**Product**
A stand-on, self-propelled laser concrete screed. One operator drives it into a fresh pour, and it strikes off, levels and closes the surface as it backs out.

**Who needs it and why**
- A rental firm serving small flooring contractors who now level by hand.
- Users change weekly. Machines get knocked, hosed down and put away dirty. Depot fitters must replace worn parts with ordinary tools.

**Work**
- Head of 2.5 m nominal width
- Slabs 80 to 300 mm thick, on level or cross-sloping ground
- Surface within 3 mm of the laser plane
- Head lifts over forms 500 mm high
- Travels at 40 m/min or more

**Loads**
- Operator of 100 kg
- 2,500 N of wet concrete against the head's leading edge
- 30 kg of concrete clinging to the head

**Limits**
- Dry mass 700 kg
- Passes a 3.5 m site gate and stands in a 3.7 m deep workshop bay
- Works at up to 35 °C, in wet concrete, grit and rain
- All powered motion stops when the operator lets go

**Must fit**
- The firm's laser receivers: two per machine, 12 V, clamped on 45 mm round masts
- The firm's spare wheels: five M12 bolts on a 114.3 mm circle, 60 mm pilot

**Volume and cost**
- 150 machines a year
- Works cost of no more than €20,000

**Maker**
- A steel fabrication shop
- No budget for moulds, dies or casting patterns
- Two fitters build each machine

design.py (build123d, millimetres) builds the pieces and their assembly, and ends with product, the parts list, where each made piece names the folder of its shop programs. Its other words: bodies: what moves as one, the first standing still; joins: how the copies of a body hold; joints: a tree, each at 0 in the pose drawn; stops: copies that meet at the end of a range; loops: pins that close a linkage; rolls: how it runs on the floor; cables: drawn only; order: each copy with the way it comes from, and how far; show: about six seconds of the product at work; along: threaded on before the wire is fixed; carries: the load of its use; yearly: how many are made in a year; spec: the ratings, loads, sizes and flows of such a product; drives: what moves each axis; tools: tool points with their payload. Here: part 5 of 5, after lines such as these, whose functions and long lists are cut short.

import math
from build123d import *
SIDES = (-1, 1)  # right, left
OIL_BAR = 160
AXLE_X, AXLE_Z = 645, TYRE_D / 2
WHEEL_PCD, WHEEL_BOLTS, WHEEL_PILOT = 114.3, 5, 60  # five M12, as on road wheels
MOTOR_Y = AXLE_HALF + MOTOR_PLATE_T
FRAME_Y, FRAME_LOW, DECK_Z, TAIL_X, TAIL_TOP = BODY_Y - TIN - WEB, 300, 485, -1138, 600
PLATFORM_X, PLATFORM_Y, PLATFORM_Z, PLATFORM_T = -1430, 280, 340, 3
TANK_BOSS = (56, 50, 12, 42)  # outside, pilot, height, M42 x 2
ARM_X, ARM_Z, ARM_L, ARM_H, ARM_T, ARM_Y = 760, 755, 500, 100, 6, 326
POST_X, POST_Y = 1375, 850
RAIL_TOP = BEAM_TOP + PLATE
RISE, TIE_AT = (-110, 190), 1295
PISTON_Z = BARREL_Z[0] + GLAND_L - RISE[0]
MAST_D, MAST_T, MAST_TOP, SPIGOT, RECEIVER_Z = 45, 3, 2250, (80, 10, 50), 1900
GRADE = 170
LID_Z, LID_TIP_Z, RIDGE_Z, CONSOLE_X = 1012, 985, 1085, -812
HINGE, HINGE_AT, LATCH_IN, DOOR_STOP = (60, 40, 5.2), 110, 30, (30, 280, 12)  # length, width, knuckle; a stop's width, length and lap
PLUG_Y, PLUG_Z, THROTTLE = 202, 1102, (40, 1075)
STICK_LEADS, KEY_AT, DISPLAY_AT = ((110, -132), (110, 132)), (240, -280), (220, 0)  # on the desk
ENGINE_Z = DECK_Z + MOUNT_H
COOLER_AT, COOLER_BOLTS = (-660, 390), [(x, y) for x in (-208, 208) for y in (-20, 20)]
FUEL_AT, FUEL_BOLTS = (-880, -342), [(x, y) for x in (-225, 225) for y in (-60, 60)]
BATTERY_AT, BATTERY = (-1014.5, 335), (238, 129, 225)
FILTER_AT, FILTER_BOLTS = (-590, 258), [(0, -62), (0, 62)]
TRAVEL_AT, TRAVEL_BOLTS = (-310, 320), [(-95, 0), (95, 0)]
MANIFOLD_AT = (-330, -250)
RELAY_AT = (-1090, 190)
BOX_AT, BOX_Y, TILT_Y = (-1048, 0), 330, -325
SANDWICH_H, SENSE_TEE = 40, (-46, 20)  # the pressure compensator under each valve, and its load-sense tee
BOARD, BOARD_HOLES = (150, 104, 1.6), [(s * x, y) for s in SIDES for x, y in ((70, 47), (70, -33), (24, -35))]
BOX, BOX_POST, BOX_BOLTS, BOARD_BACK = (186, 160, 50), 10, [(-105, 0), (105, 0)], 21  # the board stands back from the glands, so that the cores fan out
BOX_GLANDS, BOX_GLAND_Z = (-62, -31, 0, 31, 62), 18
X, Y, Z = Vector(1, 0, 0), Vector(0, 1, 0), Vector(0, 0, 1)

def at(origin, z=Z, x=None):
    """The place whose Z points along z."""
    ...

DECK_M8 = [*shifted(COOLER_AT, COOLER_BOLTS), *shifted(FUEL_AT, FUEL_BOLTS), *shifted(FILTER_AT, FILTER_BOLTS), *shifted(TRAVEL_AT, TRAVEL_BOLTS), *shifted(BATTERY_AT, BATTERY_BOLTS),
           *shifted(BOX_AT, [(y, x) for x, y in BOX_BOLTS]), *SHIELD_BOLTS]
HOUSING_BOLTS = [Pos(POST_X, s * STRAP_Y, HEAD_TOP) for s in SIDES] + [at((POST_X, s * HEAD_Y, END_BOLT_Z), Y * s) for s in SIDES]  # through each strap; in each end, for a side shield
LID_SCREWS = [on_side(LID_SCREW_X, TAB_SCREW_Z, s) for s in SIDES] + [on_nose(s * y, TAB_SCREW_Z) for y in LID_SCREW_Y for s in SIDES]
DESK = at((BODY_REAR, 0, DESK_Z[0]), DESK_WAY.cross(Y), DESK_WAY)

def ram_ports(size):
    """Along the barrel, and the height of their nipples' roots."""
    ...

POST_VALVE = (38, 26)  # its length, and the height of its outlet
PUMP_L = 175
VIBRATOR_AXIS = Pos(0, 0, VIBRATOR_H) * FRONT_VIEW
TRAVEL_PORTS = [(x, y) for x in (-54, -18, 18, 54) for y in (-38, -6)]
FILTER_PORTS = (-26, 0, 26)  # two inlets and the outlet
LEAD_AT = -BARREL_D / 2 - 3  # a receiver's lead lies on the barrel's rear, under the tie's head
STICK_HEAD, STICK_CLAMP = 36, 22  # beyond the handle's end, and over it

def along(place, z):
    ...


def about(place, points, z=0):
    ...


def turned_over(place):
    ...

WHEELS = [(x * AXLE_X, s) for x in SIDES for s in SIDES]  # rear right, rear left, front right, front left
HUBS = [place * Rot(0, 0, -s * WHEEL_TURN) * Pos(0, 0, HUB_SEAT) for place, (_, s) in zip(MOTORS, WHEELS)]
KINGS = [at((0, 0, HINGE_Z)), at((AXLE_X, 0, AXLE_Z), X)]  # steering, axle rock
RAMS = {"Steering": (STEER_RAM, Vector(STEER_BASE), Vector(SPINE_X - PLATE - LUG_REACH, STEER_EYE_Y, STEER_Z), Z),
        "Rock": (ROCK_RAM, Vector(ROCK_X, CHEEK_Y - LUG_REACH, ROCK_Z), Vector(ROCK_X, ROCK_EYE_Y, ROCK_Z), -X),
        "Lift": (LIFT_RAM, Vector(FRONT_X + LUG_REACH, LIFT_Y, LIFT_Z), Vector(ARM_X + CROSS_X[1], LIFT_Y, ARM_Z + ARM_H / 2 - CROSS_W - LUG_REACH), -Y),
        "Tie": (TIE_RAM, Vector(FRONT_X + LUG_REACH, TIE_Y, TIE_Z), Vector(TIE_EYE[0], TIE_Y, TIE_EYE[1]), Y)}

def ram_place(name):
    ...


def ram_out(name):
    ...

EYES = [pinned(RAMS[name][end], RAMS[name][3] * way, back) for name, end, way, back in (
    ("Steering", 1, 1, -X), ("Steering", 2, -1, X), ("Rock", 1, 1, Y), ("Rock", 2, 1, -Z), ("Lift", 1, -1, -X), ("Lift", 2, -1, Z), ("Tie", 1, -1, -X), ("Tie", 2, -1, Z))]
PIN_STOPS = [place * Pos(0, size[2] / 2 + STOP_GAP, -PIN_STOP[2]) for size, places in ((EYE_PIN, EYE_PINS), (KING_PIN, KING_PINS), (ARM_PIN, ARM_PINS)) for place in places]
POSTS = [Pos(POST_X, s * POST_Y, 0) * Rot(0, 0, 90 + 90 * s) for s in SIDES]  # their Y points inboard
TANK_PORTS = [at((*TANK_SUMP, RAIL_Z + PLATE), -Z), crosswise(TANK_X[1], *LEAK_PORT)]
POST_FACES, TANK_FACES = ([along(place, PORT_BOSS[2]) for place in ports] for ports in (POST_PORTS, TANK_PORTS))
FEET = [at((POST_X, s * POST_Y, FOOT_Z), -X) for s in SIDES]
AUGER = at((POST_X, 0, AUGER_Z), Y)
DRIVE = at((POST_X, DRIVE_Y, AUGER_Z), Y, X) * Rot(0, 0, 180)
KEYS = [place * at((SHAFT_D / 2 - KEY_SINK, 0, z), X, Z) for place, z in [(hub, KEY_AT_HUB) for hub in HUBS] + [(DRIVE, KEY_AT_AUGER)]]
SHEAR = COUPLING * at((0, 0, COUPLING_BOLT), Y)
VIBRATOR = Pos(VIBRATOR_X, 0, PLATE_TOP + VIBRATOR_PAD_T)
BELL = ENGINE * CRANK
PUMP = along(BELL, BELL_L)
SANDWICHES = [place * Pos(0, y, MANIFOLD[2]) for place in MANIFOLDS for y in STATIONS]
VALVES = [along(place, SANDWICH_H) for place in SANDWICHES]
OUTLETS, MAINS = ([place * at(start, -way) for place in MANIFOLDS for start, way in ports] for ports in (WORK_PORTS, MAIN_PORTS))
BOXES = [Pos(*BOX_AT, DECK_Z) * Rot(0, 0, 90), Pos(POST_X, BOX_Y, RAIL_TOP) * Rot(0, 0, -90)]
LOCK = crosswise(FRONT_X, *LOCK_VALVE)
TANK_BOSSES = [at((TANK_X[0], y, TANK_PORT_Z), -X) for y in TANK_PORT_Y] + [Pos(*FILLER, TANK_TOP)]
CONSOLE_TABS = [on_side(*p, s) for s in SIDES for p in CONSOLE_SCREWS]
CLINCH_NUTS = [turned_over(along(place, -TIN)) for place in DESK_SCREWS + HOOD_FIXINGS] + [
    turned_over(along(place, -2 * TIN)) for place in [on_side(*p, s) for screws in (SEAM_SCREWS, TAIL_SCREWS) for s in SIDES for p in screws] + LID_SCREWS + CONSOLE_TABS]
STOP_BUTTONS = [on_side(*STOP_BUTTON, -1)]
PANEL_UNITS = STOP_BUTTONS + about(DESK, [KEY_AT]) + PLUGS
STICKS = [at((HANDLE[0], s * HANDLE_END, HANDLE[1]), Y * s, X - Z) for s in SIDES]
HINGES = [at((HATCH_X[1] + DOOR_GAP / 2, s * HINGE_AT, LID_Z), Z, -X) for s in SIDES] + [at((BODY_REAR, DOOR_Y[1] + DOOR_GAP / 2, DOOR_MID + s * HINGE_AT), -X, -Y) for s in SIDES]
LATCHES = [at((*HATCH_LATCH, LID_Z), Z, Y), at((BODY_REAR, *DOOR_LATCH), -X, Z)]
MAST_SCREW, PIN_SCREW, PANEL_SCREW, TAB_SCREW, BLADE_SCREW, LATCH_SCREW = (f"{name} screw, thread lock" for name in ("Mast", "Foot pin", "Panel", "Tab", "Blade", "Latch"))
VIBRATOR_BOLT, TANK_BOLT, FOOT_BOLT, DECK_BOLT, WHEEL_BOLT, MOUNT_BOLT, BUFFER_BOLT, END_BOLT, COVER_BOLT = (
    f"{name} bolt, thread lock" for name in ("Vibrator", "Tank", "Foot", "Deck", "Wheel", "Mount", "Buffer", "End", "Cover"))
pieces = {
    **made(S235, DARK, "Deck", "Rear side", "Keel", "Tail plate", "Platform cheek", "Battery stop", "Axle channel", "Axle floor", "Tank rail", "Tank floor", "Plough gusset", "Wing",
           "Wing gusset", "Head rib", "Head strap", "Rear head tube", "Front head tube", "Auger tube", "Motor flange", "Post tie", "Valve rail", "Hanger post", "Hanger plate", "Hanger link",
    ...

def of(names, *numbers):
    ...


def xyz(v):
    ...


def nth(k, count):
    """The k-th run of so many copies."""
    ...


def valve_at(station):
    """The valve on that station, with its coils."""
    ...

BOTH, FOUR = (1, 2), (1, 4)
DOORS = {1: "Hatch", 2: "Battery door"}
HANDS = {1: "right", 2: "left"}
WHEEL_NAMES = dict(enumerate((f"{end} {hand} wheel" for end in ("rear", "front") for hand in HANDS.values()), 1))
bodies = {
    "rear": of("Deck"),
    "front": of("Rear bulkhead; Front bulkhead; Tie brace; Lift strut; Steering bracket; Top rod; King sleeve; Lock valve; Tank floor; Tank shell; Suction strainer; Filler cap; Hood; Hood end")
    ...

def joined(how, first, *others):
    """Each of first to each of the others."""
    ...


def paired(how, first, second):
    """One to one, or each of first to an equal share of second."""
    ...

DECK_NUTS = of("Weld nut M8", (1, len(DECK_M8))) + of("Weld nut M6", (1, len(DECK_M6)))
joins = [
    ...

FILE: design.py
    *paired("weld", of("Mast", BOTH), of("Mast spigot", BOTH)), *paired("press", of("Mast", BOTH), of("Mast plug", BOTH)),
    *joined("glue", of("Battery strap"), of("Battery pad")),
    *joined("weld", of("Auger housing"), of("Housing end; Wing; Head strap; Foot ear; Slotted ear; Hanger post; Thrust plate", BOTH), of("Head rib", FOUR), of("Rear head tube; Front head tube")),
    *paired("weld", of("Housing end", BOTH), of("Plough gusset", BOTH)), *joined("weld", of("Housing end", 2), of("Thrust plate", BOTH)),
    *joined("weld", of("Foot ear", BOTH), of("Head rib", 1, 3)), *joined("weld", of("Slotted ear", BOTH), of("Head rib", 2, 4)),
    *joined("weld", of("Front head tube"), of("Post tie", BOTH)), *paired("weld", of("Hanger post", BOTH), of("Post tie", BOTH)),
    *paired("weld", of("Hanger post", BOTH), of("Hanger sleeve", 1, 2, 4, 5)), *paired("weld", of("Hanger link", BOTH), of("Hanger sleeve", 3, 6)),
    *paired("weld", of("Wing", BOTH), of("Wing gusset", BOTH)), *joined("weld", of("Head rib", BOTH), of("Rear head tube; Front head tube")),
    *joined("weld", of("Auger tube"), of("Flight", (1, 8)), of("Auger stub", BOTH)), *paired("clamp", of("Auger stub", BOTH), of("Auger bearing ring", BOTH)),
    *joined("weld", of("Motor hanger"), of("Motor flange")), *paired("weld", of("Hanger link", BOTH), of("Hanger foot", BOTH)),
    *joined("weld", of("Vibrating plate"), of("Plate end; Saddle", BOTH), of("Vibrator pad; Plate cover")), *joined("press", of("Vibrating plate"), of("Blade nut", (1, 8))), *joined("weld", of("Plate cover"), of("Plate end", BOTH)),
    *paired("weld", of("Side panel", BOTH), of("Right louvre; Left louvre")), *joined("weld", of("Nose panel"), of("Seam strip", BOTH)), *joined("weld", of("Hood"), of("Hood end")),
    *joined("weld", of("Lid"), of("Right ridge; Left ridge"), of("Ridge end", BOTH), of("Tab", (1, 6))), *paired("weld", of("Right ridge; Left ridge"), of("Ridge end", BOTH)),
    *joined("weld", of("Side panel", 2), of("Fan baffle")), *joined("glue", of("Fan baffle"), of("Fan seal")),
    *joined("weld", of("Lid"), of("Door stop; Hinge", BOTH)), *joined("weld", of("Rear panel"), of("Door stop; Hinge", 3, 4)), *paired("weld", of("Hatch; Battery door"), of("Hinge leaf", FOUR)),
    *paired("clamp", of("Handle", BOTH), of("Joystick", BOTH)),
    *joined("weld", of("Desk"), of("Console cheek; Ear wall", BOTH)), *paired("weld", of("Console cheek", BOTH), of("Tab", (7, 10))),
    *[join for name in ("Ear cap", "Handle") for wall in ("Console cheek", "Ear wall") for join in paired("weld", of(wall, BOTH), of(name, BOTH))],
    *paired("press", of("Handle", BOTH), of("Grip", BOTH)), *paired("press", of("Gland", FOUR), of("Rod seal", FOUR)),  # a rod seal is folded into its closed groove
    *joined("press", of("Desk"), of("Clinch nut", (1, 6))), *joined("press", of("Hood"), of("Clinch nut", (7, 10))), *paired("press", of("Seam strip", BOTH), of("Clinch nut", (11, 14))),
    *joined("press", of("Rear panel"), of("Clinch nut", (15, 18))), *paired("press", of("Tab", (1, 10)), of("Clinch nut", (19, 28))),
]


def joint(kind, name, on, moves, place, axis, travel=None):
    return {"name": name, "type": kind, "on": on, "moves": moves, "at": xyz(place), "axis": xyz(Vector(axis).normalized()), **({"range": list(travel)} if travel else {})}


RAM_ENDS = {"Steering": ("rear", "front"), "Rock": ("front", "front axle"), "Lift": ("front", "arm"), "Tie": ("front", "beam")}
DOOR_SWING = {1: 181.6, 2: 188}  # the hatch folds onto the lid, and the door until its hinges' leaves meet


def ram_stroke(name):
    return round(-ram_out(name), 1), round(RAMS[name][0][1] - ram_out(name), 1)


# Head pitch (about 6 degrees each way), head roll (10) and the cylinders' own hinges have no range of their own: their loops set it.
joints = [
    joint("hinge", "steering", "rear", "front", KINGS[0], Z, (-30, 30)),
    joint("hinge", "axle rock", "front", "front axle", KINGS[1], X, (-8, 8)),
    *[joint("hinge", name, "rear" if k < 3 else "front axle", name, HUBS[k - 1], Y) for k, name in WHEEL_NAMES.items()],
    joint("hinge", "lift", "front", "arm", (ARM_X, 0, ARM_Z), -Y, (-3, 35)),
    joint("hinge", "head pitch", "arm", "beam", (ARM_X + ARM_L, 0, ARM_Z), Y),
    *[joint("slide", f"{hand} post", "beam", f"{hand} rod", along(POSTS[k - 1], PISTON_Z), Z, RISE) for k, hand in HANDS.items()],
    joint("hinge", "head roll", "right rod", "head", FEET[0], X),
    joint("hinge", "auger", "head", "auger", AUGER, Y),
    joint("hinge", "vibrator", "head", "vibrator", VIBRATOR * VIBRATOR_AXIS, X),
    joint("hinge", "engine", "rear", "crank", BELL, X),
    *[j for k, door in DOORS.items() for n, hinge, latch in [(door.lower(), along(HINGES[2 * k - 1], HINGE[2] / 2), LATCHES[k - 1])] for j in (
        {**joint("hinge", n, "rear", n, hinge, -Plane(hinge).y_dir, (0, DOOR_SWING[k])), "after": {f"{n} latch": 90}, "holds_by": of("Hinge; Hinge leaf", 2 * k)},
        {**joint("hinge", f"{n} latch", n, f"{n} latch", latch, Plane(latch).z_dir), "holds_by": of("Latch; Latch spindle", k)})],
    *[j for name, (_, base, tip, up) in RAMS.items() for n in [name.lower()] for j in (
        joint("hinge", f"{n} cylinder", RAM_ENDS[name][0], f"{n} cylinder", base, up),
        joint("slide", f"{n} stroke", f"{n} cylinder", f"{n} rod", base, tip - base, ram_stroke(name)))],
]

loops = [{"between": [f"{name.lower()} rod", RAM_ENDS[name][1]], "at": xyz(tip), "axis": xyz(up)} for name, (_, _, tip, up) in RAMS.items()] + [
    {"between": ["head", "left rod"], "type": "slot", "along": xyz(Y), "at": xyz(FEET[1]), "axis": xyz(X)}]

stops = [{"joint": f"{hand} post", "at": end, "between": of("Piston", k) + of("Gland", 2 * k - 1 + e)} for k, hand in HANDS.items() for e, end in enumerate(RISE)] + [
    {"joint": f"{name.lower()} stroke", "at": end, "between": of(f"{name} rod; {name} cylinder")} for name in RAMS for end in ram_stroke(name)] + [
    {"joint": DOORS[k].lower(), "at": end, "between": between} for k, end, between in (
        (1, 0, of("Hatch; Door stop")), (1, DOOR_SWING[1], of("Hatch; Lid")), (2, 0, of("Battery door") + of("Door stop", 3)), (2, DOOR_SWING[2], of("Hinge; Hinge leaf", 4)))]


def drive(name, by, rated, peak, speed, brake=False):
    return {"joint": name, "by": by, "rated": rated, "peak": peak, "speed": speed, "brake": brake}


# Rated at 100 to 140 bar, peak at the pump's 160 bar; the steering's load-sense relief is set to 120 bar, and its figures hold at the shortest lever.
# The wheels have spring brakes. Lift, tie and posts are held by their load-holding valves and the steering by its shut spool
# The axle rocks freely while its valve is centred, damped by the spool's throttles.
# The pump gives 61 l/min. Screeding takes 58 at most: auger 24, vibrator 12, posts 9, and the wheels 13, as they are held to half speed while the auger turns.
drives = [
    *[drive(name, of("Wheel motor; Wheel motor shaft", k), 450, 700, 126, True) for k, name in WHEEL_NAMES.items()],
    drive("steering", of("Steering cylinder; Steering rod"), 2200, 2700, 12, True),
    drive("axle rock", of("Rock cylinder; Rock rod"), 1700, 2000, 5),
    drive("lift", of("Lift cylinder; Lift rod"), 3200, 3700, 10, True),
    drive("tie stroke", of("Tie cylinder; Tie rod"), 10500, 12000, 10, True),
    *[drive(f"{hand} post", of("Post barrel; Piston", k), 20000, 24000, 50, True) for k, hand in HANDS.items()],
    drive("auger", of("Auger motor; Auger motor shaft"), 300, 350, 900),
    drive("vibrator", of("Vibrator motor; Vibrator rotor"), 6, 9, 18000),
]


def put(copies, *moves):
    """One step; the moves lead from the place outward."""
    if len(moves) > 1:
        return [{"put": copies, "path": [xyz(m) for m in moves]}]
    return [{"put": copies, **({"from": xyz(moves[0].normalized()), "travel": round(moves[0].length)} if moves else {})}]


def sideways(copies, travel, *more):
    """The first half from the right and the second from the left; from the inside if travel is negative."""
    half = len(copies) // 2
    return put(copies[:half], Y * -travel, *more) + put(copies[half:], Y * travel, *more)


def axially(copies, places, travel, *more):
    """Each along the Z of its place."""
    return [step for copy, place in zip(copies, places) for step in put([copy], Plane(place).z_dir * travel, *more)]


def group(name, *steps):
    return [{"group": name, "steps": sum(steps, [])}]


def built(*names):
    return [f"@{name}" for name in names]


def axle_steps(k):
    return put(of("Axle channel", k)) + put(of("Axle floor", k), Z * -100) + sideways(of("Motor plate", nth(k, 2)), 50)


def motor_steps(k):
    both = nth(k, 2)
    return (put(of("Grommet", both), X * (-30 * SIDES[k - 1])) + sideways([c for n in both for c in of("Wheel motor; Wheel motor shaft", n)], 250) + sideways(of("Motor bolt", nth(k, 8)), 150) + axially(of("Key", both), KEYS[both[0] - 1:], 120)
            + sideways(of("Hub", both), 100) + sideways(of("Hub nut", both), 60))


def eye_steps(k, *more):
    return axially(of("Eye pin", k), [EYES[k - 1]], -100, *more) + axially(of("Eye nut", k), [EYES[k - 1]], 45, *more)


def stop_steps(*numbers):
    return [step for k in numbers for step in axially(of("Pin stop", k), [PIN_STOPS[k - 1]], -400)]


def clinch_steps(first, last, away):
    return axially(of("Clinch nut", (first, last)), CLINCH_NUTS[first - 1:], 20, away)


def door_steps(k):
    out = Plane(LATCHES[k - 1]).z_dir * 120
    return (put(of("Door stop", nth(k, 2)), -out) + put(of(DOORS[k]), out) + [step for n in nth(k, 2) for step in put(of("Hinge; Hinge leaf", n), out)] + put(of("Latch; Latch spindle", k), out)
            + put(of("Ring nut", len(PANEL_UNITS) + k), -out) + put(of("Latch cam", k), -out) + put(of(LATCH_SCREW, k), -out))


def post_steps(k):
    hand, inboard = HANDS[k], Y * -SIDES[k - 1]
    glands = [step for n in nth(k, 2) for out in [Z * (-60 if n % 2 else 60)] for step in group(
        f"gland {n}", put(of("Gland", n)), put(of("Rod seal", n), out), put(of("Wiper", n), out), put(of("O-ring", n), out * -2.5))]
    return (glands + group(f"{hand} piston rod", put(of("Post rod", k)), put(of("Piston", k), Z * -700), put(of("Piston seal", k), Z * -700), [{"put": of("Wear band", nth(k, 2)), "in_place": "wound"}])
            + group(f"{hand} post", put(of("Post barrel", k)), put(of("Port boss", nth(k, 2)), inboard * 40), put(built(f"{hand} piston rod"), Z * 1000),
                    put(built(f"gland {2 * k - 1}"), Z * -520), put(built(f"gland {2 * k}"), Z * 500))
            + group(f"{hand} mast", put(of("Mast", k)), put(of("Mast spigot", k), Z * -80), put(of("Laser receiver", k), Z * 400), put(of("Star knob", k), X * 60), put(of("Mast plug", k), Z * 40)))


def valve_steps(k):
    ends = of("Main adaptor", FOUR) if k == 1 else of("Main adaptor", 5, 6) + of("Port plug", BOTH)
    return (group(f"valve bank {k}", put(of("Manifold", k)), axially(of("Hose adaptor", nth(k, 8)), OUTLETS[8 * k - 8:], 40), axially(ends, MAINS[4 * k - 4:], 40),
                  put(of("Compensator", nth(k, 4)), Z * 50), *[put(valve_at(n), Z * 70) for n in range(4 * k - 4, 4 * k)], put(of("Valve screw", nth(k, 16)), Z * 130))
            + group(f"controller {k}", put(of("Control box", k)), put(of("Driver board", k), Z * 60), put(of("Board screw", nth(k, 6)), Z * 70), put(of("Box lid", k), Z * 30), put(of("Box screw", nth(k, 4)), Z * 40)))


UP, DOWN = Z * 600, Z * -200
order = sum([
    group("rear axle", axle_steps(1), put(of("Steering pad"), X * 50), put(of("Lug", BOTH), X * 50), stop_steps(1)),
    group("front axle", axle_steps(2), put(of("Rock lever", BOTH), Z * 150), stop_steps(4), put(of("King sleeve", 2), X * 200), put(of("King bush", 3), X * 50), put(of("King bush", 4), X * -50), motor_steps(2)),
    group("tank", put(of("Tank floor")), put(of("Tank baffle"), UP), put(of("Tank shell"), UP), put(of("Cover ring"), UP), axially(of("Tank boss", FOUR), TANK_BOSSES, 40), axially(of("Port boss", 5, 6), TANK_PORTS, 40),
          axially(of("Drain plug") + of("Hose adaptor", 19), TANK_FACES, 40), put(of("Suction strainer") + of("Return fitting", BOTH), X * -250), put(of("Cover gasket"), UP), put(of("Tank cover"), UP), put(of(COVER_BOLT, (1, 6)), UP)),
    # Spine, left cheek and front bulkhead each get their lugs, which are reamed in line before these three are welded into the frame.
    group("spine", put(of("Front tongue")), put(of("Spine web", BOTH), UP), put(of("Front tongue", 2), UP), put(of("Steering bracket"), X * -250), put(of("King sleeve"), Z * 250), put(of("Lug", 3, 4), Y * -120),
          stop_steps(2), put(of("Crossmember"), X * 250)),
    group("left cheek", put(of("Cheek", 2)), put(of("Lug", 5, 6), Y * -100), stop_steps(3, 12)),
    group("front bulkhead", put(of("Front bulkhead")), put(of("Tie brace"), X * -100), put(of("Lug", 7, 8, 11, 12), X * 100), stop_steps(5, 7, 10)),
    group("front frame", put(of("Rear bulkhead")), put(built("spine"), X * -50), put(of("Frame gusset", BOTH), UP), put(of("Cheek"), Y * -50), stop_steps(11), put(built("left cheek"), Y * 100),
          put(of("Lift strut"), X * 300), put(of("Frame diagonal", BOTH), UP), put(built("front bulkhead"), X * 200), put(of("Tank rail", BOTH), UP),
          put(of("Arm ear", BOTH), X * 120), put(of("King bush"), Z * 150), put(of("King bush", 2), DOWN),
          put(of("Rock cylinder; Rock rod"), Z * -300), axially(of("Eye pin", 3), EYES[2:], -250), axially(of("Eye nut", 3), EYES[2:], 120, UP),
          put(built("front axle"), Z * -300), put(of("King pin", 2), X * 350), put(of("King washer", 2), X * -45, DOWN), put(of("King nut", 2), X * -40, DOWN),
          axially(of("Eye pin", 4), EYES[3:], -250), axially(of("Eye nut", 4), EYES[3:], 120, UP),
          put(built("tank"), UP), put(of(TANK_BOLT, FOUR), UP), put(of("Lock valve"), X * 120), put(of("Lock valve screw", BOTH), X * 120)),
    group("arm", put(of("Arm cross tube", 2)), sideways(of("Arm tube", BOTH), 50), put(of("Arm cross tube"), Z * 120), sideways(of("Arm plate", BOTH), 50), sideways(of("Arm boss", 1, 3, 2, 4), -20, UP),
          put(of("Lifting eye"), Z * 50), put(of("Lug", 9, 10), Z * -400), axially(of("Pin stop", 6), PIN_STOPS[5:], -10, Z * -400), sideways(of("Arm bush", 1, 5, 3, 7), 40), sideways(of("Arm bush", 2, 6, 4, 8), -40, UP)),
    group("crossbeam", put(of("Crossbeam")), put(of("Valve rail"), Z * 50), sideways(of("Beam cap", BOTH), 50), sideways(of("Post collar", FOUR), 50), put(of("Beam ear", FOUR), X * -50), put(of("Pitch lever", BOTH), X * -250),
          axially(of("Pin stop", 8, 13, 14), [PIN_STOPS[7], *PIN_STOPS[12:]], -10, X * -200)),
    *[post_steps(k) + valve_steps(k) for k in BOTH],
    group("motor bracket", put(of("Motor hanger")), put(of("Motor flange"), Y * 50)),
    group("auger drive", put(of("Auger motor; Auger motor shaft")), put(of("Key", 5), X * -120)),
    group("auger", put(of("Auger tube")), *[put(of("Flight", k), Y * 2600) for k in range(1, 9)], sideways(of("Auger stub", BOTH), 60),
          sideways([c for k in BOTH for c in of("Auger bearing; Auger bearing ring", k)], 120), put(of("Auger coupling"), Y * 80), axially(of("Shear bolt"), [SHEAR], 150), axially(of("Shear nut"), [SHEAR], -80),
          put(built("motor bracket"), Y * 150), put(of("Bearing stud", FOUR), Z * -250), put(of("Stud nut", 1, 4, 7, 10), Z * 150), put(of("Stud nut", 2, 5, 8, 11), Z * 150),
          put(built("auger drive"), Y * 120), put(of("Auger motor bolt", BOTH), Y * 40, DOWN)),
    *[group(f"{hand} hanger link", put(of("Hanger link", k)), put(of("Hanger sleeve", 3 * k), Z * 60), put(of("Hanger foot", k), Z * -50)) for k, hand in HANDS.items()],
    group("vibrating plate", put(of("Vibrating plate")), put(of("Blade nut", (1, 8)), X * -40, UP), put(of("Plate cover"), Y * 2500), sideways(of("Plate end", BOTH), 50),
          put(of("Saddle", BOTH) + of("Vibrator pad"), Z * 50), put(of("Trailing blade"), X * 100),
          put(of(BLADE_SCREW, (1, 8)), X * 120), put(of("Plate buffer", FOUR) + of("Catch nut", BOTH), Z * 60),
          put(built("right hanger link"), Z * 50), put(built("left hanger link"), Z * 50), put(of(BUFFER_BOLT, FOUR) + of("Catch bolt", BOTH), Z * 150),
          put(of("Vibrator housing; Vibrator motor; Vibrator cap; Vibrator rotor"), Z * 200), put(of(VIBRATOR_BOLT, FOUR), Z * 250)),
    group("head", put(of("Auger housing")), sideways(of("Housing end", BOTH), 50), put(of("Thrust plate", BOTH), DOWN), put(of("Head rib", FOUR) + of("Head strap", BOTH), Z * 100), put(of("Foot ear; Slotted ear", BOTH), Z * 100),
          put(of("Rear head tube; Front head tube"), Z * 100), axially(of("Housing bolt", FOUR), HOUSING_BOLTS, 100), axially(of("Housing nut", FOUR), HOUSING_BOLTS, -30, DOWN),
          sideways(of("Plough gusset", BOTH), 50), put(of("Wing; Hanger post", BOTH), X * 50), put(of("Wing gusset; Post tie", BOTH) + of("Hanger sleeve", 1, 4), Z * 100), put(of("Hanger sleeve", 2, 5), DOWN),
          put(of("Plough"), X * -50), put(of("Plough bolt", (1, 6)), X * -100), put(of("Plough nut", (1, 6)), X * 30, DOWN), put(built("auger"), Z * -300), put(of("Stud nut", 3, 6, 9, 12), Z * 100),
          put(of("Hanger plate", FOUR), UP), put(built("vibrating plate"), Z * -250), sideways(of("Hanger bolt", (1, 6)), 125, UP), sideways(of("Hanger nut", (1, 6)), -45, UP)),
    group("strap", put(of("Battery strap")), put(of("Battery pad"), Z * -300)),
    group("power unit", put(of("Engine; Engine cowl; Silencer; Crankshaft")), put(of("Pump coupling"), X * 150), put(of("Bell housing"), X * 200), put(of("Pump bolt", FOUR), X * 200),
          put(of("Pump; Pump shaft"), X * 100), put(of("Pump bolt", 5, 6), X * 250)),
    *[group(f"{hand} side", put(of("Side panel", k)), put(of(f"{hand.title()} louvre"), Y * (60 * SIDES[k - 1])), *more)
      for (k, hand), more in zip(HANDS.items(), ([], [put(of("Fan baffle"), Y * -30), put(of("Fan seal"), Y * -30)]))],
    group("nose", put(of("Nose panel")), put(of("Seam strip", BOTH), X * -100), clinch_steps(11, 14, X * -100)),
    group("rear panel", put(of("Rear panel")), clinch_steps(15, 18, X * 100), door_steps(2), put(of("Neck grommet"), X * -50)),
    group("hood", put(of("Hood")), put(of("Hood end"), X * -200), clinch_steps(7, 10, DOWN)),
    group("lid", put(of("Lid")), put(of("Right ridge; Left ridge"), Z * 50), put(of("Ridge end", BOTH), X * 120), put(of("Tab", (1, 6)), Z * -60), clinch_steps(19, 24, DOWN), door_steps(1)),
    group("console", put(of("Desk")), put(of("Ear wall", BOTH), Z * 100), put(of("Ear cap", BOTH), Z * 150), sideways(of("Handle", BOTH), 350), sideways(of("Console cheek", BOTH), 50),
          put(of("Tab", (7, 10)), Z * -60), clinch_steps(1, 6, Z * -400), clinch_steps(25, 28, DOWN), axially(of("Lead grommet", BOTH), 2 * [DESK], 20, X * 60, UP),
          sideways(of("Grip", BOTH), -155, UP), sideways(of("Joystick", BOTH), -30, X * 40, UP), axially(of("Emergency stop button; Key switch") + of("Blanking plug", (1, 3)), PANEL_UNITS, 150),
          axially(of("Ring nut", (1, 5)), PANEL_UNITS, -60, Z * -250), axially(of("Display"), [DESK], 150), put(of("Throttle lever"), X * 60),
          axially(of("Console screw", FOUR), 4 * [DESK], 150), put(of("Console screw", 5, 6), X * 120)),
    *[group(name, put(of("Wheel disc", k)), put(of("Rim", k), Y * 100), put(of("Tyre", k), Y * 150)) for k, name in WHEEL_NAMES.items()],

    put(of("Deck")), put(DECK_NUTS, DOWN), put(of("Keel", BOTH), DOWN), sideways(of("Rear side", BOTH), 50), put(of("Nose plate"), X * 50), put(of("Tail plate"), X * -50), put(built("rear axle"), DOWN),
    put(of("Rear tongue", BOTH), X * 50), stop_steps(9), put(of("Platform"), X * -50), put(of("Platform cheek", BOTH), X * -400), put(of("Battery stop", (1, 3)), Z * 50), motor_steps(1),
    put(of("Steering cylinder; Steering rod"), ram_place("Steering").x_axis.direction * 800), axially(of("Eye pin"), EYES, -200), put(of("Eye nut"), UP),
    put(built("front frame"), X * 300), put(of("King pin"), UP), put(of("King washer"), DOWN), put(of("King nut"), DOWN), axially(of("Eye pin", 2), EYES[1:], -600), put(of("Eye nut", 2), DOWN),
    put(built("valve bank 1"), UP), put(of("Manifold screw", BOTH), UP),
    put(of("Fuel tank; Oil filter"), UP), put(of(DECK_BOLT, (5, 10)), UP), put(of("Heat shield"), UP), put(of(DECK_BOLT, 17, 18), UP),
    put(of("Rubber mount", FOUR), UP), put(of("Mount nut", FOUR), Z * -300), put(built("power unit"), UP),
    put(of(MOUNT_BOLT), Z * 25, Y * -62, UP), put(of(MOUNT_BOLT, 3), Z * 25, Y * -50, X * -50, UP), put(of(MOUNT_BOLT, 2, 4), Z * 25, Y * 55, X * 30, UP),
    put(of("Oil cooler; Travel valve; Battery"), UP), put(built("strap"), UP), put(built("controller 1"), UP), put(of("Relay"), UP), put(of("Relay screw"), UP),
    put(of(DECK_BOLT, FOUR, (11, 16)), UP),
    put(of("Lift cylinder; Lift rod"), X * 200), eye_steps(5, X * 200), put(of("Tie cylinder; Tie rod"), X * 200), eye_steps(7, UP),
    put(built("arm"), UP), sideways(of("Arm pin", BOTH), 120), sideways(of("Arm nut", BOTH), -45, UP), eye_steps(6, Z * -400),
    put(of("Top rod"), UP), sideways(of("End cap", BOTH), 50), sideways(of(END_BOLT, BOTH), 60),
    put(built("crossbeam"), X * 200), sideways(of("Arm pin", 3, 4), 120, UP), sideways(of("Arm nut", 3, 4), -45, UP), eye_steps(8, Z * -400),
    put(built("valve bank 2"), UP), put(of("Manifold screw", 3, 4), UP), put(built("controller 2"), UP), put(of(DECK_BOLT, len(DECK_M8) + 1, len(DECK_M8) + 2), UP),
    put(of("Tilt sensor"), UP), put(of("Sensor screw", BOTH), UP),
    *[put(built(f"{hand} post"), UP) + put(of("Collar screw", nth(k, 2)), X * (150 * SIDES[k - 1])) for k, hand in HANDS.items()],
    sideways(of("Hose adaptor", 17, 18), -40, X * 200), sideways(of("Post valve", BOTH), -40, X * 200), [{"put": of("Cable tie", BOTH), "in_place": "tied"}], put(of("Foot block", BOTH), DOWN), sideways(of(FOOT_BOLT, BOTH), 80),
    put(built("head"), Z * -100, X * 500), put(of("Foot pin", BOTH), X * 200, UP), put(of("Foot nut", BOTH), X * -30, Z * 100, X * -150), put(of(PIN_SCREW), Z * 60, X * 200), put(of(PIN_SCREW, 2), Z * 60, X * -200),
    put(built("right mast"), Z * 200), put(built("left mast"), Z * 200), put(of(MAST_SCREW, BOTH), X * 100),
    sideways(built("right side", "left side"), 80, UP), put(built("rear panel"), X * -400), put(of("Fuel filler"), X * -400), put(built("nose"), UP), sideways(of(PANEL_SCREW, (1, 16)), 60, UP),
    put(built("console"), UP), put(built("lid"), UP), axially(of(TAB_SCREW, (1, 10)), LID_SCREWS + CONSOLE_TABS, 60, UP),
    put(built("hood"), UP), sideways(of("Hood screw", FOUR), 60, UP), put(of("Filler cap"), UP),
    sideways(built(WHEEL_NAMES[1], WHEEL_NAMES[2]), 150), sideways(built(WHEEL_NAMES[3], WHEEL_NAMES[4]), 150), sideways(of(WHEEL_BOLT, (1, 10)), 100), sideways(of(WHEEL_BOLT, (11, 20)), 100),
], [])


def line(d, body, start, *way, tails=(0, 0), finish="black rubber"):
    """A hose or lead from a place, round corners (x, y, z), to a place; each place's Z points out of its port.
    After a body's name the line belongs to that body, and the corner that follows hangs free between the two. Tails reach straight into the ports."""
    *way, end = way
    owners, corners = [body], [start.position]
    for item in way:
        if isinstance(item, str):
            body = item
        else:
            owners.append(body)
            corners.append(Vector(item))
    corners.append(end.position)
    legs = [b - a for a, b in zip(corners, corners[1:])]
    through = [[owners[0], corners[0], legs[0].normalized()]]
    for k in range(1, len(legs)):
        back = min(leg.length / (1 if n in (0, len(legs) - 1) else 2) for n, leg in ((k - 1, legs[k - 1]), (k, legs[k])))
        for owner, leg, side in ((owners[k - 1], legs[k - 1], -1), (owners[k], legs[k], 1)):
            point = corners[k] + leg.normalized() * (side * back)
            if (point - through[-1][1]).length > 1:
                through.append([owner, point, leg.normalized()])
    if (corners[-1] - through[-1][1]).length > 1:
        through.append([body, corners[-1], legs[-1].normalized()])
    first, last = through[0], through[-1]
    through = [[first[0], first[1] - first[2] * tails[0], first[2]]] * bool(tails[0]) + through + [[last[0], last[1] + last[2] * tails[1], last[2]]] * bool(tails[1])
    return {"d": d, "finish": finish, "through": [[owner, xyz(p), xyz(way)] for owner, p, way in through]}


def off(port, length):
    return along(port, length).position


def outlet(bank, station, side):
    """The tip of a manifold's hose adaptor; stations 4 and 5 are the galleries' ends."""
    return along(OUTLETS[8 * bank + 2 * station + side] if station < 4 else MAINS[4 * bank + 2 * (station - 4) + side], 24)


def ram_port(name, k):
    ports, root = ram_ports(RAMS[name][0])
    return ram_place(name) * Pos(ports[k], 0, root + 16)


def sense_tee(station, side):
    return SANDWICHES[station] * at((SENSE_TEE[0], 11 * side, SENSE_TEE[1]), Y * side)


def post_port(k, side):
    """The two inlets of a post's valve; side 0 is its outlet to the upper port."""
    length, top = POST_VALVE
    return POST_FACES[2 * k] * (Pos(19 * side, 14, length + 16) if side else at((0, top + 16, length / 2), Y))


def gland(box, k):
    return BOXES[box] * at((BOX_GLANDS[k], -BOX[1] / 2 - 20, BOX_GLAND_Z), -Y)


def on_deck(centre, point, way):
    return at(Vector(*centre, DECK_Z) + Vector(point), way)


def wheel_port(k, high):
    return at((WHEELS[k][0], WHEELS[k][1] * (MOTOR_Y - 182), AXLE_Z + (18 if high else -18)), Y * -WHEELS[k][1])


def travel_port(k):
    return on_deck(TRAVEL_AT, (*TRAVEL_PORTS[k], 107), Z)


def lock_port(k, z):
    return LOCK * at((13 * SIDES[k], 44 * z, 28), Y * z)


def coil_leads(bank):
    """A two-core branch from the harness to each coil's plug."""
    body, plugs = ("rear", "beam")[bank], [place * Pos(61 * s, 0, 62) for place in VALVES[4 * bank:4 * bank + 4] for s in SIDES]
    splice = turned_over(BANK_SPLICES[bank])
    return [line(4, body, splice, off(splice, 25), off(plug, splice.position.Z - plug.position.Z), plug) for plug in plugs]


def coiled(k, tail):
    """A receiver's lead: coiled down to the barrel's top, then the tail."""
    side, turns, top, low = Y * (SIDES[k - 1] * POST_Y), 17, Vector(POST_X - 110, 0, 1720), Vector(POST_X - 58, 0, 1385)
    coil = [["beam", xyz(top + side + (low - top) * (n / (4 * turns)) + Vector(math.cos(a), math.sin(a), 0) * 13),
             xyz((Vector(-math.sin(a), math.cos(a), 0) * 13 + (low - top) / (2 * math.pi * turns)).normalized())] for n in range(4 * turns + 1) for a in [n * math.pi / 2]]
    return {**tail, "through": [[f"{HANDS[k]} rod", xyz(side + Vector(POST_X - 85, 0, RECEIVER_Z - 18)), xyz(-Z)], *coil, *tail["through"]]}


# Each hose has a swaged end with a union nut, and a wear sleeve where it crosses a joint; they are drawn as plain lines
SUCTION_HOSE, MAIN_HOSE, MOTOR_HOSE, WORK_HOSE, SENSE_HOSE = 42, 20, 16, 13, 8  # outside diameters of DN32, DN12, DN8, DN6 and DN4
TO_BOARD = BOX[1] / 2 + 20 + BOARD_BACK - BOARD[1] / 2 + 1  # from a gland's mouth to the terminals
PUMP_IN, PUMP_OUT, PUMP_DRAIN = PUMP * Pos(0, -28, PUMP_L + 22), about(PUMP, [(s * 22, 30) for s in SIDES], PUMP_L + 22), PUMP * at((62, 20, 85), X)
PUMP_SENSE = [PUMP * at((s * 36, 71, 120), X * s) for s in SIDES]
TANK_OUT, TANK_DRAIN, TANK_IN = (along(place, TANK_BOSS[2] + 36) for place in TANK_BOSSES[:3])
TANK_LEAK = along(TANK_FACES[1], 24)
COOLER_IN, COOLER_OUT = (on_deck(COOLER_AT, (197, -10, z), X) for z in (220, 390))
FILTER_IN, FILTER_SIDE, FILTER_OUT = (on_deck(FILTER_AT, (62, y, 36), X) for y in FILTER_PORTS)
TRAVEL_T, TRAVEL_P = (on_deck(TRAVEL_AT, (x, -77, 45), -Y) for x in (-30, 30))
TRAVEL_SENSE = on_deck(TRAVEL_AT, (94, -30, 60), X)
POST_TOPS = [along(place, 24) for place in POST_FACES[1::2]]
AUGER_TIPS, VIBRATOR_TIPS = [DRIVE * at((0, 95, z), Y) for z in (35, 65)], [VIBRATOR * VIBRATOR_AXIS * at((x, 64, z), Y) for x, z in ((-12, 96), (12, 96), (0, 70))]

# Lines cross each hinge near its axis, in a free loop that is longer than the widest span that its range asks.
hoses = [
    # pump and valves; all their oil returns by the filter and the cooler
    line(SUCTION_HOSE, "rear", PUMP_IN, off(PUMP_IN, 15), "front", (-35, -5, 660), off(TANK_OUT, 30), TANK_OUT),
    line(MAIN_HOSE, "rear", PUMP_DRAIN, off(PUMP_DRAIN, 80), (-180, 180, 720), "front", (-10, -20, 720), off(TANK_DRAIN, 70), TANK_DRAIN),
    line(MAIN_HOSE, "rear", PUMP_OUT[0], off(PUMP_OUT[0], 80), (-145, -260, 780), (-520, -260, 780), off(outlet(0, 5, 0), 70), outlet(0, 5, 0)),
    line(MAIN_HOSE, "rear", PUMP_OUT[1], off(PUMP_OUT[1], 75), (-135, 120, 560), off(TRAVEL_P, 75), TRAVEL_P),
    line(MAIN_HOSE, "rear", outlet(0, 5, 1), off(outlet(0, 5, 1), 105), (-535, -215, 695), (-405, -130, 570), (-385, 60, 515), off(FILTER_IN, 130), FILTER_IN),
    line(MAIN_HOSE, "rear", TRAVEL_T, off(TRAVEL_T, 70), (-360, 170, 705), (-450, 255, 705), off(FILTER_SIDE, 70), FILTER_SIDE),
    line(MAIN_HOSE, "rear", FILTER_OUT, off(FILTER_OUT, 75), (-450, 285, 700), (-395, 255, 825), (-330, 360, 825), off(COOLER_IN, 110), COOLER_IN),
    line(MAIN_HOSE, "rear", COOLER_OUT, off(COOLER_OUT, 160), (-145, 295, 760), (-130, 30, 660), "front", (25, -5, 685), off(TANK_IN, 95), TANK_IN),
    # load sense: from tee to tee along each bank, from the crossbeam's bank to the rear one, and from there and from the travel valve to the pump
    *[line(SENSE_HOSE, body, sense_tee(k, 1), off(sense_tee(k, 1), 14), sense_tee(k + 1, -1)) for body, first in (("rear", 0), ("beam", 4)) for k in range(first, first + 3)],
    line(SENSE_HOSE, "rear", sense_tee(3, 1), off(sense_tee(3, 1), 45), (-465, -290, 740), (-300, -180, 745), off(PUMP_SENSE[0], 70), PUMP_SENSE[0]),
    line(SENSE_HOSE, "rear", TRAVEL_SENSE, off(TRAVEL_SENSE, 45), (-175, 260, 730), off(PUMP_SENSE[1], 120), PUMP_SENSE[1]),
    line(SENSE_HOSE, "rear", sense_tee(0, -1), off(sense_tee(0, -1), 100), "front", (-30, 10, 555), (280, 45, 525), (390, 140, 520), (555, 190, 465), (780, 155, 505), "arm", (780, 145, 690), (1015, -5, 690),
         "beam", (1270, -35, 685), (1285, -165, 860), off(sense_tee(4, -1), 70), sense_tee(4, -1)),
    # wheels
    line(MOTOR_HOSE, "rear", travel_port(2), off(travel_port(2), 80), (-420, 130, 645), (-425, 170, 350), off(wheel_port(0, False), 545), wheel_port(0, False)),
    line(MOTOR_HOSE, "rear", travel_port(0), off(travel_port(0), 120), (-455, 125, 655), (-460, 165, 350), off(wheel_port(0, True), 545), wheel_port(0, True)),
    line(MOTOR_HOSE, "rear", travel_port(3), off(travel_port(3), 90), (-420, 150, 690), (-445, 190, 335), off(wheel_port(1, False), 185), wheel_port(1, False)),
    line(MOTOR_HOSE, "rear", travel_port(1), off(travel_port(1), 90), (-455, 155, 680), (-470, 190, 355), off(wheel_port(1, True), 185), wheel_port(1, True)),
    line(MOTOR_HOSE, "rear", travel_port(4), off(travel_port(4), 95), (-125, 140, 660), "front", (5, -70, 595), (240, -185, 550), "front axle", (315, -155, 320), off(wheel_port(2, False), 215), wheel_port(2, False)),
    line(MOTOR_HOSE, "rear", travel_port(6), off(travel_port(6), 100), (-135, 125, 605), "front", (5, -65, 585), (310, -120, 495), "front axle", (345, -175, 325), off(wheel_port(2, True), 200), wheel_port(2, True)),
    line(MOTOR_HOSE, "rear", travel_port(5), off(travel_port(5), 105), (-105, 225, 715), "front", (-100, -160, 665), (260, 210, 515), "front axle", (310, 150, 320), off(wheel_port(3, False), 215), wheel_port(3, False)),
    line(MOTOR_HOSE, "rear", travel_port(7), off(travel_port(7), 85), (-60, 220, 695), "front", (-20, -110, 575), (275, 145, 575), "front axle", (325, 135, 320), off(wheel_port(3, True), 215), wheel_port(3, True)),
    # steering, axle rock, tie and lift
    line(WORK_HOSE, "rear", outlet(0, 3, 1), off(outlet(0, 3, 1), 60), (-415, -115, 670), (-480, -230, 690), "steering cylinder", off(ram_port("Steering", 0), 135), ram_port("Steering", 0)),
    line(WORK_HOSE, "rear", outlet(0, 3, 0), off(outlet(0, 3, 0), 60), (-420, -365, 670), (-520, -305, 650), "steering cylinder", (-515, -320, 465), off(ram_port("Steering", 1), 40), ram_port("Steering", 1)),
    line(WORK_HOSE, "rear", outlet(0, 2, 0), off(outlet(0, 2, 0), 90), (-100, -390, 595), "front", (-40, 55, 575), (195, 105, 515), "rock cylinder", (330, 220, 510), off(ram_port("Rock", 0), 90), ram_port("Rock", 0)),
    line(WORK_HOSE, "rear", outlet(0, 2, 1), off(outlet(0, 2, 1), 90), (-95, -15, 550), "front", (60, 5, 575), (200, -50, 490), "rock cylinder", (320, 145, 520), off(ram_port("Rock", 1), 90), ram_port("Rock", 1)),
    line(WORK_HOSE, "rear", outlet(0, 1, 0), off(outlet(0, 1, 0), 70), (-150, -380, 570), "front", (-60, 110, 580), (145, -45, 485), (415, 110, 480), (560, 135, 468), (760, 200, 475), "tie cylinder", (830, 230, 530), off(ram_port("Tie", 0), 70), ram_port("Tie", 0)),
    line(WORK_HOSE, "rear", outlet(0, 1, 1), off(outlet(0, 1, 1), 65), (-155, -110, 545), "front", (-20, 20, 545), (205, 0, 520), (400, 40, 485), (560, 110, 470), (780, 165, 465), "tie cylinder", (890, 230, 510), off(ram_port("Tie", 1), 70), ram_port("Tie", 1)),
    line(WORK_HOSE, "rear", outlet(0, 0, 0), off(outlet(0, 0, 0), 85), (-90, -360, 515), "front", (-20, 50, 495), (125, -40, 510), (415, -120, 515), (565, -245, 495), off(lock_port(0, -1), 65), lock_port(0, -1)),
    line(WORK_HOSE, "rear", outlet(0, 0, 1), off(outlet(0, 0, 1), 45), (-130, -70, 645), "front", (-5, 70, 585), (200, -20, 545), (425, -105, 500), (525, -200, 500), off(lock_port(1, -1), 65), lock_port(1, -1)),
    line(WORK_HOSE, "front", lock_port(1, 1), off(lock_port(1, 1), 65), (895, -195, 710), "lift cylinder", (880, -200, 515), off(ram_port("Lift", 0), 45), ram_port("Lift", 0)),
    line(WORK_HOSE, "front", lock_port(0, 1), off(lock_port(0, 1), 65), (925, -280, 710), "lift cylinder", (915, -270, 565), off(ram_port("Lift", 1), 30), ram_port("Lift", 1)),
    # pressure and return to the crossbeam
    line(MAIN_HOSE, "rear", outlet(0, 4, 0), off(outlet(0, 4, 0), 85), "front", (-50, 35, 530), (200, 30, 480), (385, 135, 470), (500, 195, 485), (775, 205, 450), "arm", (795, 215, 715), (825, -110, 630), (1020, -120, 690),
         "beam", (1320, -165, 710), (1285, -200, 945), (1650, -165, 960), (1580, -265, 735), off(outlet(1, 4, 0), 195), outlet(1, 4, 0)),
    line(MAIN_HOSE, "rear", outlet(0, 4, 1), off(outlet(0, 4, 1), 80), "front", (-50, 65, 510), (210, 65, 500), (360, 145, 480), (485, 225, 475), (760, 215, 470), "arm", (780, 280, 765), (805, -145, 690), (990, -165, 665),
         "beam", (1295, -190, 625), (1305, -340, 945), (1725, -255, 990), (1685, -260, 815), off(outlet(1, 4, 1), 100), outlet(1, 4, 1)),
    # posts
    line(WORK_HOSE, "beam", outlet(1, 0, 1), off(outlet(1, 0, 1), 70), (1480, -480, 880), off(post_port(0, -1), 130), post_port(0, -1)),
    line(WORK_HOSE, "beam", outlet(1, 0, 0), off(outlet(1, 0, 0), 70), (1270, -480, 880), off(post_port(0, 1), 130), post_port(0, 1)),
    line(WORK_HOSE, "beam", outlet(1, 3, 1), off(outlet(1, 3, 1), 70), (1490, 480, 880), off(post_port(1, 1), 130), post_port(1, 1)),
    line(WORK_HOSE, "beam", outlet(1, 3, 0), off(outlet(1, 3, 0), 70), (1250, 480, 900), off(post_port(1, -1), 130), post_port(1, -1)),
    *[line(WORK_HOSE, "beam", post_port(k, 0), off(post_port(k, 0), 90), (POST_X, s * (POST_Y - 160), 1100), off(POST_TOPS[k], 70), POST_TOPS[k]) for k, s in enumerate(SIDES)],
    # auger and vibrator: they hang free from end to end, and their whole length gives the 300 mm of the posts; one loop of each is drawn as taking it
    line(MOTOR_HOSE, "beam", outlet(1, 2, 1), off(outlet(1, 2, 1), 90), (1500, 450, 740), (1465, 950, 740), "head", (1790, 1170, 750), off(AUGER_TIPS[0], 160), AUGER_TIPS[0]),
    line(MOTOR_HOSE, "beam", outlet(1, 2, 0), off(outlet(1, 2, 0), 70), (1240, 170, 935), (1540, 180, 935), (1520, 480, 765), (1470, 950, 770), "head", (1770, 1160, 785), off(AUGER_TIPS[1], 190), AUGER_TIPS[1]),
    line(WORK_HOSE, "beam", outlet(1, 1, 1), off(outlet(1, 1, 1), 120), "head", (1680, -30, 505), (1945, -60, 505), (1945, -15, 610), off(VIBRATOR_TIPS[0], 165), VIBRATOR_TIPS[0]),

    line(WORK_HOSE, "beam", outlet(1, 1, 0), off(outlet(1, 1, 0), 70), (1245, -175, 935), (1570, -170, 945), "head", (1620, 100, 660), (1920, 110, 730), off(VIBRATOR_TIPS[1], 120), VIBRATOR_TIPS[1]),
    # the vibrator's case drain, straight to the tank
    line(WORK_HOSE, "front", TANK_LEAK, off(TANK_LEAK, 70), "arm", (830, 170, 690), (1050, 170, 690), "beam", (1300, 160, 665), (1480, 140, 680), "head", (1640, 200, 560), (1850, 150, 680), off(VIBRATOR_TIPS[2], 150), VIBRATOR_TIPS[2]),
]

PLUS, MINUS = (on_deck(BATTERY_AT, (x, -35, BATTERY[2] + 18), Z) for x in (90, -90))
EARTH, RELAY_COIL, RELAY_IN, RELAY_OUT = (on_deck(RELAY_AT, point, Z) for point in ((0, 0, 10), (22, 8, 48), (38, 8, 48), (30, -8, 48)))
KEY_TAIL, STOP_TAIL, DISPLAY_TAIL = turned_over(DESK * Pos(*KEY_AT, -45)), turned_over(along(STOP_BUTTONS[0], -47)), turned_over(DESK * Pos(*DISPLAY_AT, -20))
STICK_TAILS, STICK_HOLES = [place * at((28, 0, -STICK_HEAD / 2), X) for place in STICKS], about(DESK, STICK_LEADS)
STARTER, ENGINE_EARTH, IGNITION, KILL = at((-800, 160, 600), -X), at((-845, 140, ENGINE_Z + 8), Z), at((-860, 110, 915), Y), at((-820, 110, 915), Y)
FAN_TAIL, TILT_TAIL = on_deck(COOLER_AT, (-30, -10, 425), Z), at((POST_X - 34, TILT_Y, RAIL_TOP + 16), -X)
FUEL_TAP, CARBURETTOR = on_deck(FUEL_AT, (-222, 34, 28), Y), at((-860, -110, 915), -Y)
DESK_SPLICE, TRAVEL_SPLICE, HEAD_SPLICE = at((-1000, -28, 900), Z), at((-310, 260, 720), -Y), at((-860, 62, DECK_Z + BOX_GLAND_Z), X)
BANK_SPLICES, TIED = (at((-200, MANIFOLD_AT[1], 715), X), at((POST_X, 150, 1035), Y)), [at((POST_X + LEAD_AT, s * POST_Y, TIE_AT + 20), -Z) for s in SIDES]

# Supply: the 12 V 45 Ah battery, which the engine's 26 A coil charges, feeds the starter directly (120 A, 25 mm2), and key and relay through its 30 A fuse.
#   Its minus goes to the engine block and to the relay's screw, which is the earth stud of deck, relay coil and boards.
#   12 V keyed, 10 A: ignition and starter solenoid, cooler fan (7 A), and the relay's coil through the stop button's NC contact. Its NO contact earths the ignition.
#   12 V behind the relay, 16 A: two 2.5 mm2 pairs leave its socket, one to the rear board and one, with a 15 A fuse, into the head harness. Each board has a 10 A fuse.
#   12 V coil rail, on each board: a high-side switch that is on only while the controller asks for it and an enable lever is held. Without it
#     the valves centre, the cylinders hold and the wheel brakes set. Each valve's current is measured and held.
#   5 V, 0.1 A, from each board: its controller, converter and transceiver, and the joysticks or the tilt sensor.
# Rear board: outputs 1 to 8 drive the lift, tie, rock and steering coils (1.5 A each) by the valve harness, 9 and 10 the travel valve;
#   its four inputs read the joysticks, its enable input their levers (side by side), and the display hangs on its RS-485 bus, by the desk harness.
# Crossbeam board, on the same bus and enable line by the head harness: outputs 1 to 8 drive the right post, vibrator, auger and left post; it reads the tilt sensor, and both receivers by their coiled leads.
# The controllers' firmware is loaded by each board's ISP header
leads = [
    line(10, "rear", PLUS, off(PLUS, 40), (-870, 215, 770), off(STARTER, 70), STARTER, finish="red rubber"),
    line(10, "rear", MINUS, off(MINUS, 40), (-980, 225, 770), (-950, 140, 560), off(ENGINE_EARTH, 45), ENGINE_EARTH),
    line(6, "rear", MINUS, off(MINUS, 70), off(EARTH, 300), EARTH),
    line(6, "rear", PLUS, off(PLUS, 70), off(RELAY_IN, 265), RELAY_IN, finish="red rubber"),
    line(6, "rear", PLUS, off(PLUS, 150), (-1030, 10, 1000), off(KEY_TAIL, 100), KEY_TAIL, finish="red rubber"),
    line(6, "rear", KEY_TAIL, off(KEY_TAIL, 40), off(STOP_TAIL, 70), STOP_TAIL, finish="red rubber"),
    line(8, "rear", KEY_TAIL, off(KEY_TAIL, 70), (-880, 180, 1010), off(IGNITION, 60), IGNITION),
    line(6, "rear", STOP_TAIL, off(STOP_TAIL, 150), (-850, 210, 1020), off(KILL, 90), KILL),
    line(6, "rear", KEY_TAIL, off(KEY_TAIL, 110), (-880, 300, 980), off(FAN_TAIL, 40), FAN_TAIL),
    line(5, "rear", STOP_TAIL, off(STOP_TAIL, 130), off(RELAY_COIL, 450), RELAY_COIL),
    line(10, "rear", RELAY_OUT, off(RELAY_OUT, 60), (-980, 100, 595), (-940, -125, 570), off(gland(0, 0), 55), gland(0, 0), tails=(0, TO_BOARD)),
    line(8, "rear", RELAY_OUT, off(RELAY_OUT, 35), (-950, 130, 540), off(HEAD_SPLICE, -45), turned_over(HEAD_SPLICE)),
    line(8, "rear", gland(0, 4), off(gland(0, 4), 40), turned_over(HEAD_SPLICE), tails=(TO_BOARD, 0)),
    line(10, "rear", gland(0, 1), off(gland(0, 1), 55), (-955, -60, 605), off(DESK_SPLICE, -140), turned_over(DESK_SPLICE), tails=(TO_BOARD, 0)),
    line(5, "rear", DESK_SPLICE, off(DESK_SPLICE, 60), off(DISPLAY_TAIL, 60), DISPLAY_TAIL),
    *[line(5, "rear", DESK_SPLICE, off(DESK_SPLICE, 60), off(hole, -70), off(hole, 30), off(tail, 25), tail) for hole, tail in zip(STICK_HOLES, STICK_TAILS)],
    line(10, "rear", gland(0, 2), off(gland(0, 2), 480), (-440, -100, 580), (-300, -110, 700), (-170, -150, 710), off(BANK_SPLICES[0], 35), BANK_SPLICES[0], tails=(TO_BOARD, 0)),
    *coil_leads(0),
    line(8, "rear", gland(0, 3), off(gland(0, 3), 550), (-375, 130, 620), off(TRAVEL_SPLICE, 100), TRAVEL_SPLICE, tails=(TO_BOARD, 0)),
    *[line(4, "rear", turned_over(TRAVEL_SPLICE), off(TRAVEL_SPLICE, -40), off(plug, 105), plug) for x in (-75, 75) for plug in [on_deck(TRAVEL_AT, (x, 36, 129), Z)]],
    line(10, "rear", HEAD_SPLICE, off(HEAD_SPLICE, 755), "front", (-10, 5, 570), (195, 90, 515), (330, 200, 510), (475, 240, 470), (830, 240, 485), "arm", (755, 250, 735), (855, 5, 705), "beam", (1265, 205, 695), (1240, 250, 810),
         off(gland(1, 0), 55), gland(1, 0), tails=(0, TO_BOARD)),
    line(10, "beam", gland(1, 2), off(gland(1, 2), 45), (1225, 300, 1035), off(BANK_SPLICES[1], 110), BANK_SPLICES[1], tails=(TO_BOARD, 0)),
    *coil_leads(1),
    line(5, "beam", TILT_TAIL, off(TILT_TAIL, 45), (1235, 200, 825), off(gland(1, 1), 30), gland(1, 1), tails=(0, TO_BOARD)),
    coiled(1, line(4, "beam", TIED[0], off(TIED[0], 100), (1300, -800, 830), (1280, -500, 810), (1230, 200, 840), off(gland(1, 4), 30), gland(1, 4), tails=(0, TO_BOARD))),
    coiled(2, line(4, "beam", TIED[1], off(TIED[1], 100), (1280, 800, 900), (1220, 500, 850), off(gland(1, 3), 40), gland(1, 3), tails=(0, TO_BOARD))),
    line(8, "rear", FUEL_TAP, off(FUEL_TAP, 95), (-970, -205, 520), (-900, -200, 800), off(CARBURETTOR, 70), CARBURETTOR),  # petrol, to the engine's own pump
    line(5, "rear", at((CONSOLE_X, *THROTTLE), -X), (-960, *THROTTLE), (-960, THROTTLE[0], 915), at((-900, THROTTLE[0], 915), -X)),  # throttle
]
product = {
    "name": "Laser concrete screed",
    "yearly": 150,
    "pieces": pieces,
    "bodies": bodies,
    "joins": joins,
    "joints": joints,
    "loops": loops,
    "stops": stops,
    "drives": drives,
    "tools": [{"on": "Platform-1", "at": [(PLATFORM_X + TAIL_X) / 2, 0, PLATFORM_Z], "payload_kg": 100},  # the operator
              {"on": "Auger housing-1", "at": [POST_X, 0, GRADE], "payload_kg": 30}],  # concrete that clings to the head
    "rolls": {"along": xyz(X), "wheels": [[name, f"Tyre-{k}"] for k, name in WHEEL_NAMES.items()]},
    "cables": hoses + leads,
    "order": order,
    "show": [
        {"move": {"lift": 25, "tie stroke": -12, "right post": 100, "left post": 100, "engine": 720}, "seconds": 1},
        {"move": {"roll": 600, "steering": 20, "engine": 1440}, "seconds": 1},
        {"move": {"roll": 1200, "steering": 0, "engine": 2160}, "seconds": 1},
        {"move": {"lift": 0, "tie stroke": 6, "right post": 0, "left post": 0, "engine": 2880}, "seconds": 1},
        {"move": {"roll": 600, "tie stroke": 0, "auger": 900, "vibrator": 3600, "right post": 25, "left post": -15, "engine": 3600}, "seconds": 1.25, "steady": True},
        {"move": {"roll": 0, "auger": 1800, "vibrator": 7200, "right post": 0, "left post": 0, "engine": 4320}, "seconds": 1.25, "steady": True},
    ],
    "carries": [{"on": ["Platform-1"], "newtons": 1000}, {"on": ["Plough-1"], "newtons": 2500, "way": xyz(X)}],  # the operator; wet concrete against the plough
    "spec": {
        "grams": 700000,
        "size": [3350, None, None],
        "volts": 12,
        "mates": [["Hub-1", f"PCD {WHEEL_PCD}"]],
        "flows": [{"of": "hydraulic oil", "bar": OIL_BAR, "in": xyz(along(MAINS[k], 20)), "out": xyz(along(MAINS[2 + k], 20)), "bore": 10} for k in (0, 1)],  # pressure and return galleries
        "loads": [{"in": copy, "bar": OIL_BAR} for copy in of("Post barrel; Manifold")],
    },
}
